Subject: Outer front wheel bearing, 200,000 a year

We build front wheel hubs for a small car and need a tapered roller bearing for the outer end of the spindle. A larger bearing at the inner end faces the other way. We expect to take 200,000 a year and want to pay about 4 dollars each.

It must be ISO 355 size 30302: 15 mm bore, 42 mm outside, 14.25 mm wide when assembled, inner ring 13 mm and outer ring 11 mm wide. Either half must run with another supplier's, so the standard's outer raceway applies: 10.76° half-angle, and 33.27 mm diameter where it meets the back face.

The spindle is ground to g6 and the inner ring should slide onto it. The hub is bored to N7 and the outer ring should press in against a shoulder. Some spindles have a fixed collar where others have the nut's washer. Root fillets at the collar and at the hub shoulder are up to 1 mm.

In steady running the bearing sees 2 kN radially and 1.5 kN axially together, and should last 250,000 km at 1.75 m per wheel turn. A kerb strike can put 15 kN on it radially, and it must not dent. Top speed is 1,500 turns a minute. Beside the brake it can sit at 100 °C for hours.

Our fitters press the outer ring in by itself, then pack the rest with grease by hand. That inner half must stay in one piece whichever way it is held, and grease needs an open way to the rollers.

Bearings may lie in a dry store for a year and must come out free of rust.

The designer's answer:

## What the wheel asks

- **Life.** 250,000 km at 1.75 m a turn is 143 million turns. The equivalent load is 0.4 · 2.0 + 2.105 · 1.5 = 3.96 kN. The dynamic rating must reach 3.96 · 143^0.3 = 17.5 kN.
- **Kerb strike.** The static rating must exceed 15 kN. With half the row loaded, the worst roller takes 4.08 · 15,000 / (12 · cos 10.76°) = 5.2 kN in a row of twelve.
- **Handling.** The inner half must hold its own rollers when no outer ring surrounds them.

The standard fixes the envelope and the outer raceway. The inner raceway, the rollers and whatever holds them are mine to choose.

## One apex for everything that rolls

The outer raceway's cone ends in an apex on the bearing's axis, 101.8 mm above the inner ring's back face. I put the apexes of the rollers and the inner raceway there too, so every point of the contact lines rolls without sliding.

Rollers with a 2° half-angle then have axes at 8.76° and an inner raceway at 6.76°. They are 7.0 mm across at the large end, 6.4 mm at the small end and 8.9 mm long.

## How many rollers, and what keeps them

| Choice | Option | Result |
|---|---|---|
| Row | 13 rollers, no cage | The most that fit. Nothing stops them falling outward once the outer ring is off. |
| Row | 13 rollers in a cage | Only 0.3 mm between rollers; cage bars shrink to 1.0 mm. |
| Row | **12 rollers in a cage** | 0.8 to 0.9 mm between rollers, bars at least 1.6 mm wide. Chosen. |
| Ribs | On the outer ring | The rollers would stay in the hub and could not be packed by hand. |
| Ribs | **On the inner ring** | The rollers lift out with it. Chosen. |
| Cage | Machined brass | Every window is milled; too dear for a 4 dollar bearing. |
| Cage | Moulded nylon | Bars this thin would age in grease at 100 °C. |
| Cage | **Pressed steel, 1 mm** | Thin, heat-proof and cheap in quantity. Chosen. |
| Ring blanks | Turned from bar | An outer ring of about 34 g starts as 119 g of 42 mm bar. |
| Ring blanks | **Forged rings** | Far less steel becomes chips. Chosen. |

For twelve rollers on a 7.6 mm raceway, ISO 76 gives 44 · (1 − 6.57/29.2) · 12 · 7.6 · 6.57 = 20.4 kN. I declare 19 kN. The dynamic rating by ISO 281 is about 22 kN.

## The large rib does the steering

The outer raceway is 4° steeper than the inner one, so load squeezes each roller towards its large end: 5.2 kN · sin 4° = 0.36 kN at a kerb strike. A rib takes this push and keeps the roller square.

The roller's end is a sphere of 80 mm radius and the rib's face is a hollow cone tangent to it. They touch 1.5 mm inside the roller's axis, at radius 13.8 mm.

The grinding wheels for raceway and rib need somewhere to run out, so an undercut of 0.4 mm radius is turned at the rib's root. Our boring bar leaves it a floor 1.1 mm wide, and it breaks into the rib's face out to radius 13.3 mm. The rib is therefore 29 mm across, which leaves a ground land from 13.3 to 14.2 mm with the contact near its middle. A 27.5 mm rib would leave a land only 0.1 mm wide, clear of the contact.

A small rib, 23.4 mm across, stands 1.0 mm above the raceway at the other end. It stays 0.3 mm clear of the seated rollers.

## Keeping pressure off the line's ends

The inner raceway stops at a relief groove on one side and the undercut on the other, slightly inside the ends of the roller's flank. A straight roller would bear on those edges. The flank is therefore ground with a logarithmic crown that drops 16 microns at its ends.

At a kerb strike the line carries 5,200 / 7.6 = 684 N/mm. On the inner ring that gives √(684 · 113,000 / (π · 2.58)) = 3.1 GPa averaged along the line. ISO 76 allows 4.0. At the full 19 kN rating I estimate a peak of 3.6 GPa under the crown, still to be tested.

## A cage that holds without pinching

The cage only spaces and retains the rollers. At 1,500 wheel turns a minute it makes about 920, slow enough to ride on the rollers without a machined guide on either ring.

- Its bars lie outside the roller axes. The windows are 6.8 mm wide at the large end and 5.8 mm at the small, which is 0.2 to 0.6 mm narrower than the rollers.
- Square window edges would pinch the rollers towards their small ends, so the bars' inner edges are coined to a 44° pocket with 0.08 mm of play a side. The bevels run out at the large ring so that the punch can leave.
- The wall clears the outer raceway by 0.9 mm.
- The flange's 27 mm bore leaves 1.8 mm around the small rib, which is the way in for grease.
- The cage stops 0.8 mm short of the inner ring's back face, clear of a flat washer there.

## Making 200,000 bearings and 2.4 million rollers

| Piece | Count | Material | Process | What it asks of the shape |
|---|---|---|---|---|
| Cup (outer ring) | 1 | 100Cr6 | Forge, anneal, turn from both ends, harden, grind faces, outside and raceway | Corners stay as turned |
| Cone (inner ring) | 1 | 100Cr6 | Forge, anneal, turn, undercut, harden, grind faces, bore, raceway and large rib | Run-out grooves at both ribs |
| Roller | 12 | 100Cr6 | Crop wire, head in one blow, tumble, harden, grind flank and spherical end | Simple taper, 0.5 mm edge radii |
| Cage | 1 | Steel DC01 | Blank, draw, pierce, coin, shave windows, tumble; close after filling | One thickness, wall opening to the mouth, soft steel |

Forgings of 100Cr6 cool too hard to turn well, so both rings are annealed first. Rings and rollers are hardened to 61 HRC and tempered at about 180 °C, well above the hub's 100 °C. Hardening moves them, so the faces that fit or roll are ground afterwards. All three are oiled instead of plated. Nothing is bought as a finished part.

## Getting the small rib past the rollers

The cage is drawn with its small end spread, because a closed one would not let the cone in.

1. Sort the rollers by diameter and use one group per bearing.
2. Lay twelve into the spread cage from inside.
3. Push the cone in from the cage's large end, small rib first. The rollers give way outward.
4. Close the cage from outside in a die until the rollers are captive but turn freely.
5. Pair with a cup, check width, run-out and noise, then oil and pack.

## Check against the brief

| Target | Verdict |
|---|---|
| ISO 355 envelope and raceway | Met at nominal size: 15, 42, 14.25, 13 and 11 mm; 10.76° and 33.27 mm. Width is measured on each pair; running with another supplier's half is to be tested. |
| Slides on g6, presses into N7 | Met at mid-tolerance, missed at the extremes: rings ground to +0/−0.012 mm have at mid-tolerance 0.0115 − 0.006 = 0.0055 mm of play on the spindle and 0.0205 − 0.006 = 0.0145 mm of press in the hub. At the extremes they can be 0.006 mm tight on the largest spindle and 0.004 mm loose in the largest hub bore, where the outer ring can creep. Handbooks pair g6 and N7 with rings of normal tolerance, but that doesn't cure these pairs. To exclude them, the bore must be ground closer than +0/−0.006 mm and the outside closer than +0/−0.008 mm; this stays open. |
| 1 mm root fillets | Met: corners are 1.2 mm on the cone and 1.4 mm on the cup. |
| 250,000 km | Met by calculation: (22/3.96)^(10/3) = 304 million turns, about 530,000 km. |
| 15 kN kerb strike | Met by calculation: 19 kN static rating. |
| 1,500 turns a minute | To be tested; I estimate a limit near 9,000 in grease. |
| 100 °C | Met: all steel, tempered at 180 °C. |
| Outer ring presses in by itself | Met: it has no rib, so nothing ties it to the rollers. |
| Inner half stays together | To be tested. A hanging roller should lift about 0.4 mm against the 1.0 mm rib. |
| Way for grease | Met: 1.8 mm all round with the cage centred, and still 1.8 − 0.4 = 1.4 mm if it sags by a hanging roller's whole lift. |
| One year without rust | To be tested with the oil film. |
| 4 dollars | Not costed. Forged rings, headed rollers and the pressed cage serve it; shaving the cage's windows works against it. Every piece and step must be priced before release. |

Also open:

- Our press has no shaped side punch for slanting windows. They are pierced as round holes and shaved, which adds an estimated 0.65 dollars a cage, or 130,000 dollars a year. A shaped punch must be priced against that.
- The first grip on the cone's forging is short. Jaws and depth of cut must be settled to suit it.
- The route has no honing. Running noise therefore rests on the grinding; if pairs fail the noise check, the raceways must be honed.

design.py (build123d, millimetres) builds the pieces and their assembly, and ends with product, the parts list, where each made piece names the folder of its shop programs. Its other words: bodies: what moves as one, the first standing still; joints: a tree, each at 0 in the pose drawn; after: joints that move first; loose: taken away before the rest moves; couples: gears, screws, belts and cables; order: each copy with the way it comes from, and how far; show: about six seconds of the product at work; set: formed after fitting; planet: wheels on a carrier; part_of: the larger machine; yearly: how many are made in a year; spec: the ratings, loads, sizes and flows of such a product; turn: leaves its place by turning; aside: pushed off its place meanwhile.

FILE: design.py
from math import asin, cos, degrees, radians, sin, tan

from build123d import *


# Boundary sizes, ISO 355 series 2FB
BORE = 15  # slides on a g6 spindle
OUTSIDE = 42  # presses into an N7 hub
WIDTH = 14.25  # with the cup seated
CONE_WIDTH = 13
CUP_WIDTH = 11
CUP_ANGLE = 10.76
CUP_SMALL_D = 33.27

# Rollers
STATIC_RATING = 19000  # newtons by ISO 76; the dynamic rating by ISO 281 is 22 kN
ROLLERS = 12
ROLLER_TAPER = 2  # half of the included angle
ROLLER_CROWN = 0.016  # logarithmic drop at both ends of the flank, which is drawn straight
ROLLER_LENGTH = 8.9
ROLLER_EDGE = 0.5
ROLLER_END_R = 80  # spherical large end
REACH = 100.2  # from the apex to the large end

# Rings
CHAMFER_R, CHAMFER_Z = 0.6, 0.7  # at the top of both bores
EDGE_R = 0.3  # ribs, and the cup's wide mouth
CUP_BACK_R = 1.4
CUP_FRONT_R = 0.5
SMALL_RIB_D = 23.4
LARGE_RIB_D = 29
RIB_GAP = 0.3  # between roller and small rib
RIB_CONTACT = 1.5  # the large rib touches the roller this far inside its axis
RELIEF_R = 0.5  # grinding relief at the small rib
RELIEF_DEPTH = 0.25  # under the raceway at both ribs
UNDERCUT_R = 0.4  # at the large rib's root, where the wheels for raceway and rib run out
UNDERCUT_DEPTH = 0.1  # under the rib's face
UNDERCUT_ANGLE = 40  # at which it is plunged
FLOOR_W, FLOOR_ANGLE = 1.1, 3  # the undercut's floor follows the edge of the boring bar that plunges it
BORE_BACK_R = 1.2  # clears the spindle's fillet

# Cage
SHEET = 1
CAGE_ANGLE = 10.2  # its outside points at the apex too
CAGE_TOP = 13.6
CAGE_RIM = 1
CAGE_HOLE_D = 27
CAGE_BEND_R = 0.8
WINDOW_W = (6.8, 5.8)  # at the large and the small end, narrower than the roller
WINDOW_R = 0.5
END_PLAY = 0.15  # at each end of a roller
SIDE_PLAY = 0.08  # at each coined edge
POCKET_ANGLE = 44  # between the coined edges
COIN_OUT = (1.15, 1.6)  # how far out from a roller's axis the coining reaches: it runs out at the large ring, which its punch must pass

FIRST_ROLLER = -83.5
LEAN = 24.3
LEAN_TOWARD = 33
CUP_FOOT = 33.9
LIFT = 16  # takes the cup clear of the cage

# Raceways and rollers share one apex on the axis, so that the rollers don't slide.
APEX = WIDTH + CUP_SMALL_D / 2 / tan(radians(CUP_ANGLE))
ROLLER_ANGLE = CUP_ANGLE - ROLLER_TAPER
CONE_ANGLE = ROLLER_ANGLE - ROLLER_TAPER
RIB_ANGLE = ROLLER_ANGLE - degrees(asin(RIB_CONTACT / ROLLER_END_R))
CUP_SEAT = WIDTH - CUP_WIDTH
ROLLER_TURNS = sin(radians(CONE_ANGLE)) / sin(radians(ROLLER_TAPER))  # in one turn of the cage
ROLLER_LOAD = 4.08 * STATIC_RATING / ROLLERS / cos(radians(CUP_ANGLE))


def radius_at(angle, z):
    """Radius at height z of the cone with that half-angle about the apex."""
    return (APEX - z) * tan(radians(angle))


def roller_radius(z):
    """Radius of a roller at z from its large end."""
    return (REACH - z) * tan(radians(ROLLER_TAPER))


def on_roller(z, out=0):
    """(r, z) in the bearing of the point z from a roller's large end and out from its axis."""
    a = radians(ROLLER_ANGLE)
    return (REACH - z) * sin(a) + out * cos(a), APEX - (REACH - z) * cos(a) + out * sin(a)


def roller_place(k):
    r, z = on_roller(0)
    return Rot(0, 0, 360 / ROLLERS * k) * Pos(r, 0, z) * Rot(0, -ROLLER_ANGLE, 0)


def end_sag(r):
    """How far a roller's spherical end falls away at radius r."""
    return r**2 / 2 / ROLLER_END_R


def large_rib(r):
    """Height of the large rib's face, a hollow cone that is tangent to the rollers' ends."""
    contact_r, contact_z = on_roller(end_sag(RIB_CONTACT), -RIB_CONTACT)
    return contact_z + (r - contact_r) * tan(radians(RIB_ANGLE))


def coined_width(z, out):
    """Half the width of a pocket between its coined edges, out from the roller's axis."""
    a = radians(POCKET_ANGLE / 2)
    return (roller_radius(z) + SIDE_PLAY - out * sin(a)) / cos(a)


def slope(angle):
    """Unit vector at that angle from +X."""
    return Vector(1, 0).rotate(Axis.Z, angle)


def corners(sketch, *points):
    return [sketch.vertices().sort_by_distance(p)[0] for p in points]


NECK = on_roller(ROLLER_LENGTH + RIB_GAP, SMALL_RIB_D / 2 - EDGE_R - on_roller(ROLLER_LENGTH)[0])[1]  # underside of the small rib
RELIEF = Vector(radius_at(CONE_ANGLE, NECK - RELIEF_R) + RELIEF_R - RELIEF_DEPTH, NECK - RELIEF_R)
ROOT_Z = large_rib(on_roller(0, -roller_radius(0))[0])
ROOT = Vector(radius_at(CONE_ANGLE, ROOT_Z), ROOT_Z)  # where raceway and large rib would meet
UNDERCUT = ROOT + slope(RIB_ANGLE) * (UNDERCUT_R - RELIEF_DEPTH) + Vector(0, UNDERCUT_R - UNDERCUT_DEPTH)
THROAT = radius_at(CUP_ANGLE, WIDTH - CHAMFER_Z)
WINDOW_ENDS = (-END_PLAY, ROLLER_LENGTH + END_PLAY)
WINDOW = [(side * w / 2, z) for side in (1, -1) for w, z in list(zip(WINDOW_W, WINDOW_ENDS))[::side]]
COINED = {z: [(out, side * coined_width(z, out)) for side in (-1, 1) for out in (top, 0)[::side]] for z, top in zip(WINDOW_ENDS, COIN_OUT)}


def make_cup():
    outer, mouth = OUTSIDE / 2, (radius_at(CUP_ANGLE, CUP_SEAT), 0)
    with BuildPart() as cup:
        with BuildSketch(Plane.XZ) as section:
            Polygon(mouth, (outer, 0), (outer, CUP_WIDTH), (THROAT + CHAMFER_R, CUP_WIDTH), (THROAT, CUP_WIDTH - CHAMFER_Z), align=None)
            fillet(corners(section, (outer, CUP_WIDTH)), CUP_BACK_R)
            fillet(corners(section, (outer, 0)), CUP_FRONT_R)
            fillet(corners(section, mouth), EDGE_R)
        revolve(axis=Axis.Z)
    return cup.part


def make_cone():
    bore, small, large = BORE / 2, SMALL_RIB_D / 2, LARGE_RIB_D / 2
    large_edges = [(large, 0), (large, large_rib(large))]
    raceway = [ROOT, (radius_at(CONE_ANGLE, RELIEF.Y), RELIEF.Y), (RELIEF.X, NECK)]
    small_edges = [(small, NECK), (small, CONE_WIDTH)]
    mouth = [(bore + CHAMFER_R, CONE_WIDTH), (bore, CONE_WIDTH - CHAMFER_Z)]
    toe = UNDERCUT + slope(FLOOR_ANGLE - 90) * UNDERCUT_R
    heel = toe + slope(FLOOR_ANGLE) * FLOOR_W
    with BuildPart() as cone:
        with BuildSketch(Plane.XZ) as section:
            Polygon((bore, 0), *large_edges, *raceway, *small_edges, *mouth, align=None)
            fillet(corners(section, (bore, 0)), BORE_BACK_R)
            fillet(corners(section, *large_edges, *small_edges), EDGE_R)
            with Locations(RELIEF):
                Circle(RELIEF_R, mode=Mode.SUBTRACT)
            with Locations(UNDERCUT):
                Circle(UNDERCUT_R, mode=Mode.SUBTRACT)
            Polygon(UNDERCUT, toe, heel, heel + slope(UNDERCUT_ANGLE), align=None, mode=Mode.SUBTRACT)
        revolve(axis=Axis.Z)
    return cone.part


def make_roller():
    large, small = [(roller_radius(z), z) for z in (end_sag(roller_radius(0)), ROLLER_LENGTH)]
    with BuildPart() as roller:
        with BuildSketch(Plane.XZ) as section:
            with BuildLine():
                TangentArc((0, 0), large, tangent=(1, 0))
                Polyline(large, small, (0, ROLLER_LENGTH), (0, 0))
            make_face()
            fillet(corners(section, large, small), ROLLER_EDGE)
        revolve(axis=Axis.Z)
    return roller.part


def cage_wall(spread=0):
    """Rim and shoulder of the cage's wall, outside and then inside."""
    rim = Vector(radius_at(CAGE_ANGLE, CAGE_RIM), CAGE_RIM)
    shoulder = Vector(radius_at(CAGE_ANGLE, CAGE_TOP) + spread, CAGE_TOP)
    wall = (shoulder - rim).normalized()
    inner_rim = rim + wall.rotate(Axis.Z, 90) * SHEET
    return rim, shoulder, inner_rim, inner_rim + wall * (CAGE_TOP - SHEET - inner_rim.Y) / wall.Y


def make_basket(spread=0):
    """The cage without its windows; with spread, its small end stands so much further out."""
    rim, shoulder, inner_rim, inner_shoulder = cage_wall(spread)
    hole = CAGE_HOLE_D / 2 + spread
    with BuildPart() as basket:
        with BuildSketch(Plane.XZ) as section:
            Polygon(rim, shoulder, (hole, CAGE_TOP), (hole, CAGE_TOP - SHEET), inner_shoulder, inner_rim, align=None)
            fillet(corners(section, shoulder), CAGE_BEND_R + SHEET)
            fillet(corners(section, inner_shoulder), CAGE_BEND_R)
        revolve(axis=Axis.Z)
    return basket.part


def make_cage():
    basket = make_basket()
    with BuildPart() as pocket:
        with BuildSketch(Plane.YZ) as window:
            Polygon(*WINDOW, align=None)
            fillet(window.vertices(), WINDOW_R)
        extrude(amount=roller_radius(0))
        for z, outline in COINED.items():
            with BuildSketch(Plane.XY.offset(z)):
                Polygon(*outline, align=None)
        loft()
    with BuildPart() as cage:
        add(basket)
        with Locations(*[roller_place(k) for k in range(ROLLERS)]):
            add(pocket.part, mode=Mode.SUBTRACT)
    return cage.part


row = Rot(0, 0, FIRST_ROLLER)
rollers = {f"Roller-{k + 1}": row * roller_place(k) for k in range(ROLLERS)}
toward = Rot(0, 0, LEAN_TOWARD)
tipped = Pos(-CUP_FOOT, 0, CUP_FRONT_R) * Rot(0, -LEAN, 0) * Pos(OUTSIDE / 2 - CUP_FRONT_R, 0, -CUP_FRONT_R)

chord = Vector(0, 0, CUP_SEAT) - tipped.position
pivot = toward * Pos(tipped.position + chord / 2 + Vector(chord.Z, 0, -chord.X) / 2 / tan(radians(LEAN / 2)))

if __name__ == "__main__":
    roller = make_roller()
    assembly = Compound(children=[
        Location() * make_cone(),  # Cone-1
        row * make_cage(),  # Cage-1
        *[place * roller for place in rollers.values()],  # Roller
        toward * tipped * make_cup(),  # Cup-1
    ])

product = {
    "name": "Tapered roller bearing 30302",
    "yearly": 200000,
    "part_of": "front wheel hub of a car",
    "pieces": {
        "Cone": {"folder": "cone", "material": "bearing steel 100Cr6", "finish": "ground steel"},
        "Cup": {"folder": "cup", "material": "bearing steel 100Cr6", "finish": "ground steel"},
        "Roller": {"folder": "roller", "material": "bearing steel 100Cr6", "finish": "polished steel"},
        "Cage": {"folder": "cage", "material": "steel DC01", "finish": "matt steel", "set": True},
    },
    "bodies": {"cone": ["Cone-1"], "cage": ["Cage-1"], "cup": ["Cup-1"], **{name.lower(): [name] for name in rollers}},
    "joints": [
        {"name": "orbit", "type": "hinge", "on": "cone", "moves": "cage", "at": [0, 0, 0], "axis": [0, 0, 1]},
        *[{"name": name.lower(), "type": "hinge", "on": "cage", "moves": name.lower(), "at": place.position, "axis": place.z_axis.direction}
          for name, place in rollers.items()],
        # The cup is free: this is the path along which a hand lifts, levels and seats it
        {"name": "place", "type": "turn-slide", "on": "cage", "moves": "cup", "at": pivot.position, "axis": [0, 0, 1], "about": toward.y_axis.direction,
         "range": {"slide": [0, LIFT], "turn": [0, LEAN]}, "after": {"place.slide": LIFT}, "loose": True},
    ],
    "couples": [
        {"follows": "orbit", "drive": "roller-1", "ratio": 1 / ROLLER_TURNS, "between": ["Roller-1", "Cone-1"], "friction": True, "planet": True},
        *[{"follows": name.lower(), "drive": "roller-1", "ratio": 1, "between": [name, "Cone-1"], "friction": True, "planet": True} for name in list(rollers)[1:]],
    ],
    "order": [
        {"put": ["Cage-1"]},
        *[{"put": [name], "from": -place.x_axis.direction, "travel": 2 * roller_radius(0)} for name, place in rollers.items()],
        {"put": ["Cone-1"], "from": [0, 0, -1], "travel": LIFT,
         "aside": {name: place.x_axis.direction * (SMALL_RIB_D / 2 - radius_at(CONE_ANGLE, NECK)) for name, place in rollers.items()}},
        {"put": ["Cup-1"], "from": [0, 0, 1], "travel": LIFT},
    ],
    "show": [
        {"move": {"place.slide": LIFT}, "seconds": 0.7},
        {"move": {"place.turn": LEAN}, "seconds": 0.8},
        {"move": {"roller-1": 180 * ROLLER_TURNS}, "seconds": 1.5},
        {"move": {"place.slide": 0}, "seconds": 0.8},
        {"move": {"roller-1": 720 * ROLLER_TURNS}, "seconds": 2.5, "steady": True},
    ],
    "spec": {"grams": 95, "loads": [{"on": "Roller-1", "newtons": round(ROLLER_LOAD), "way": -rollers["Roller-1"].x_axis.direction}]},
}
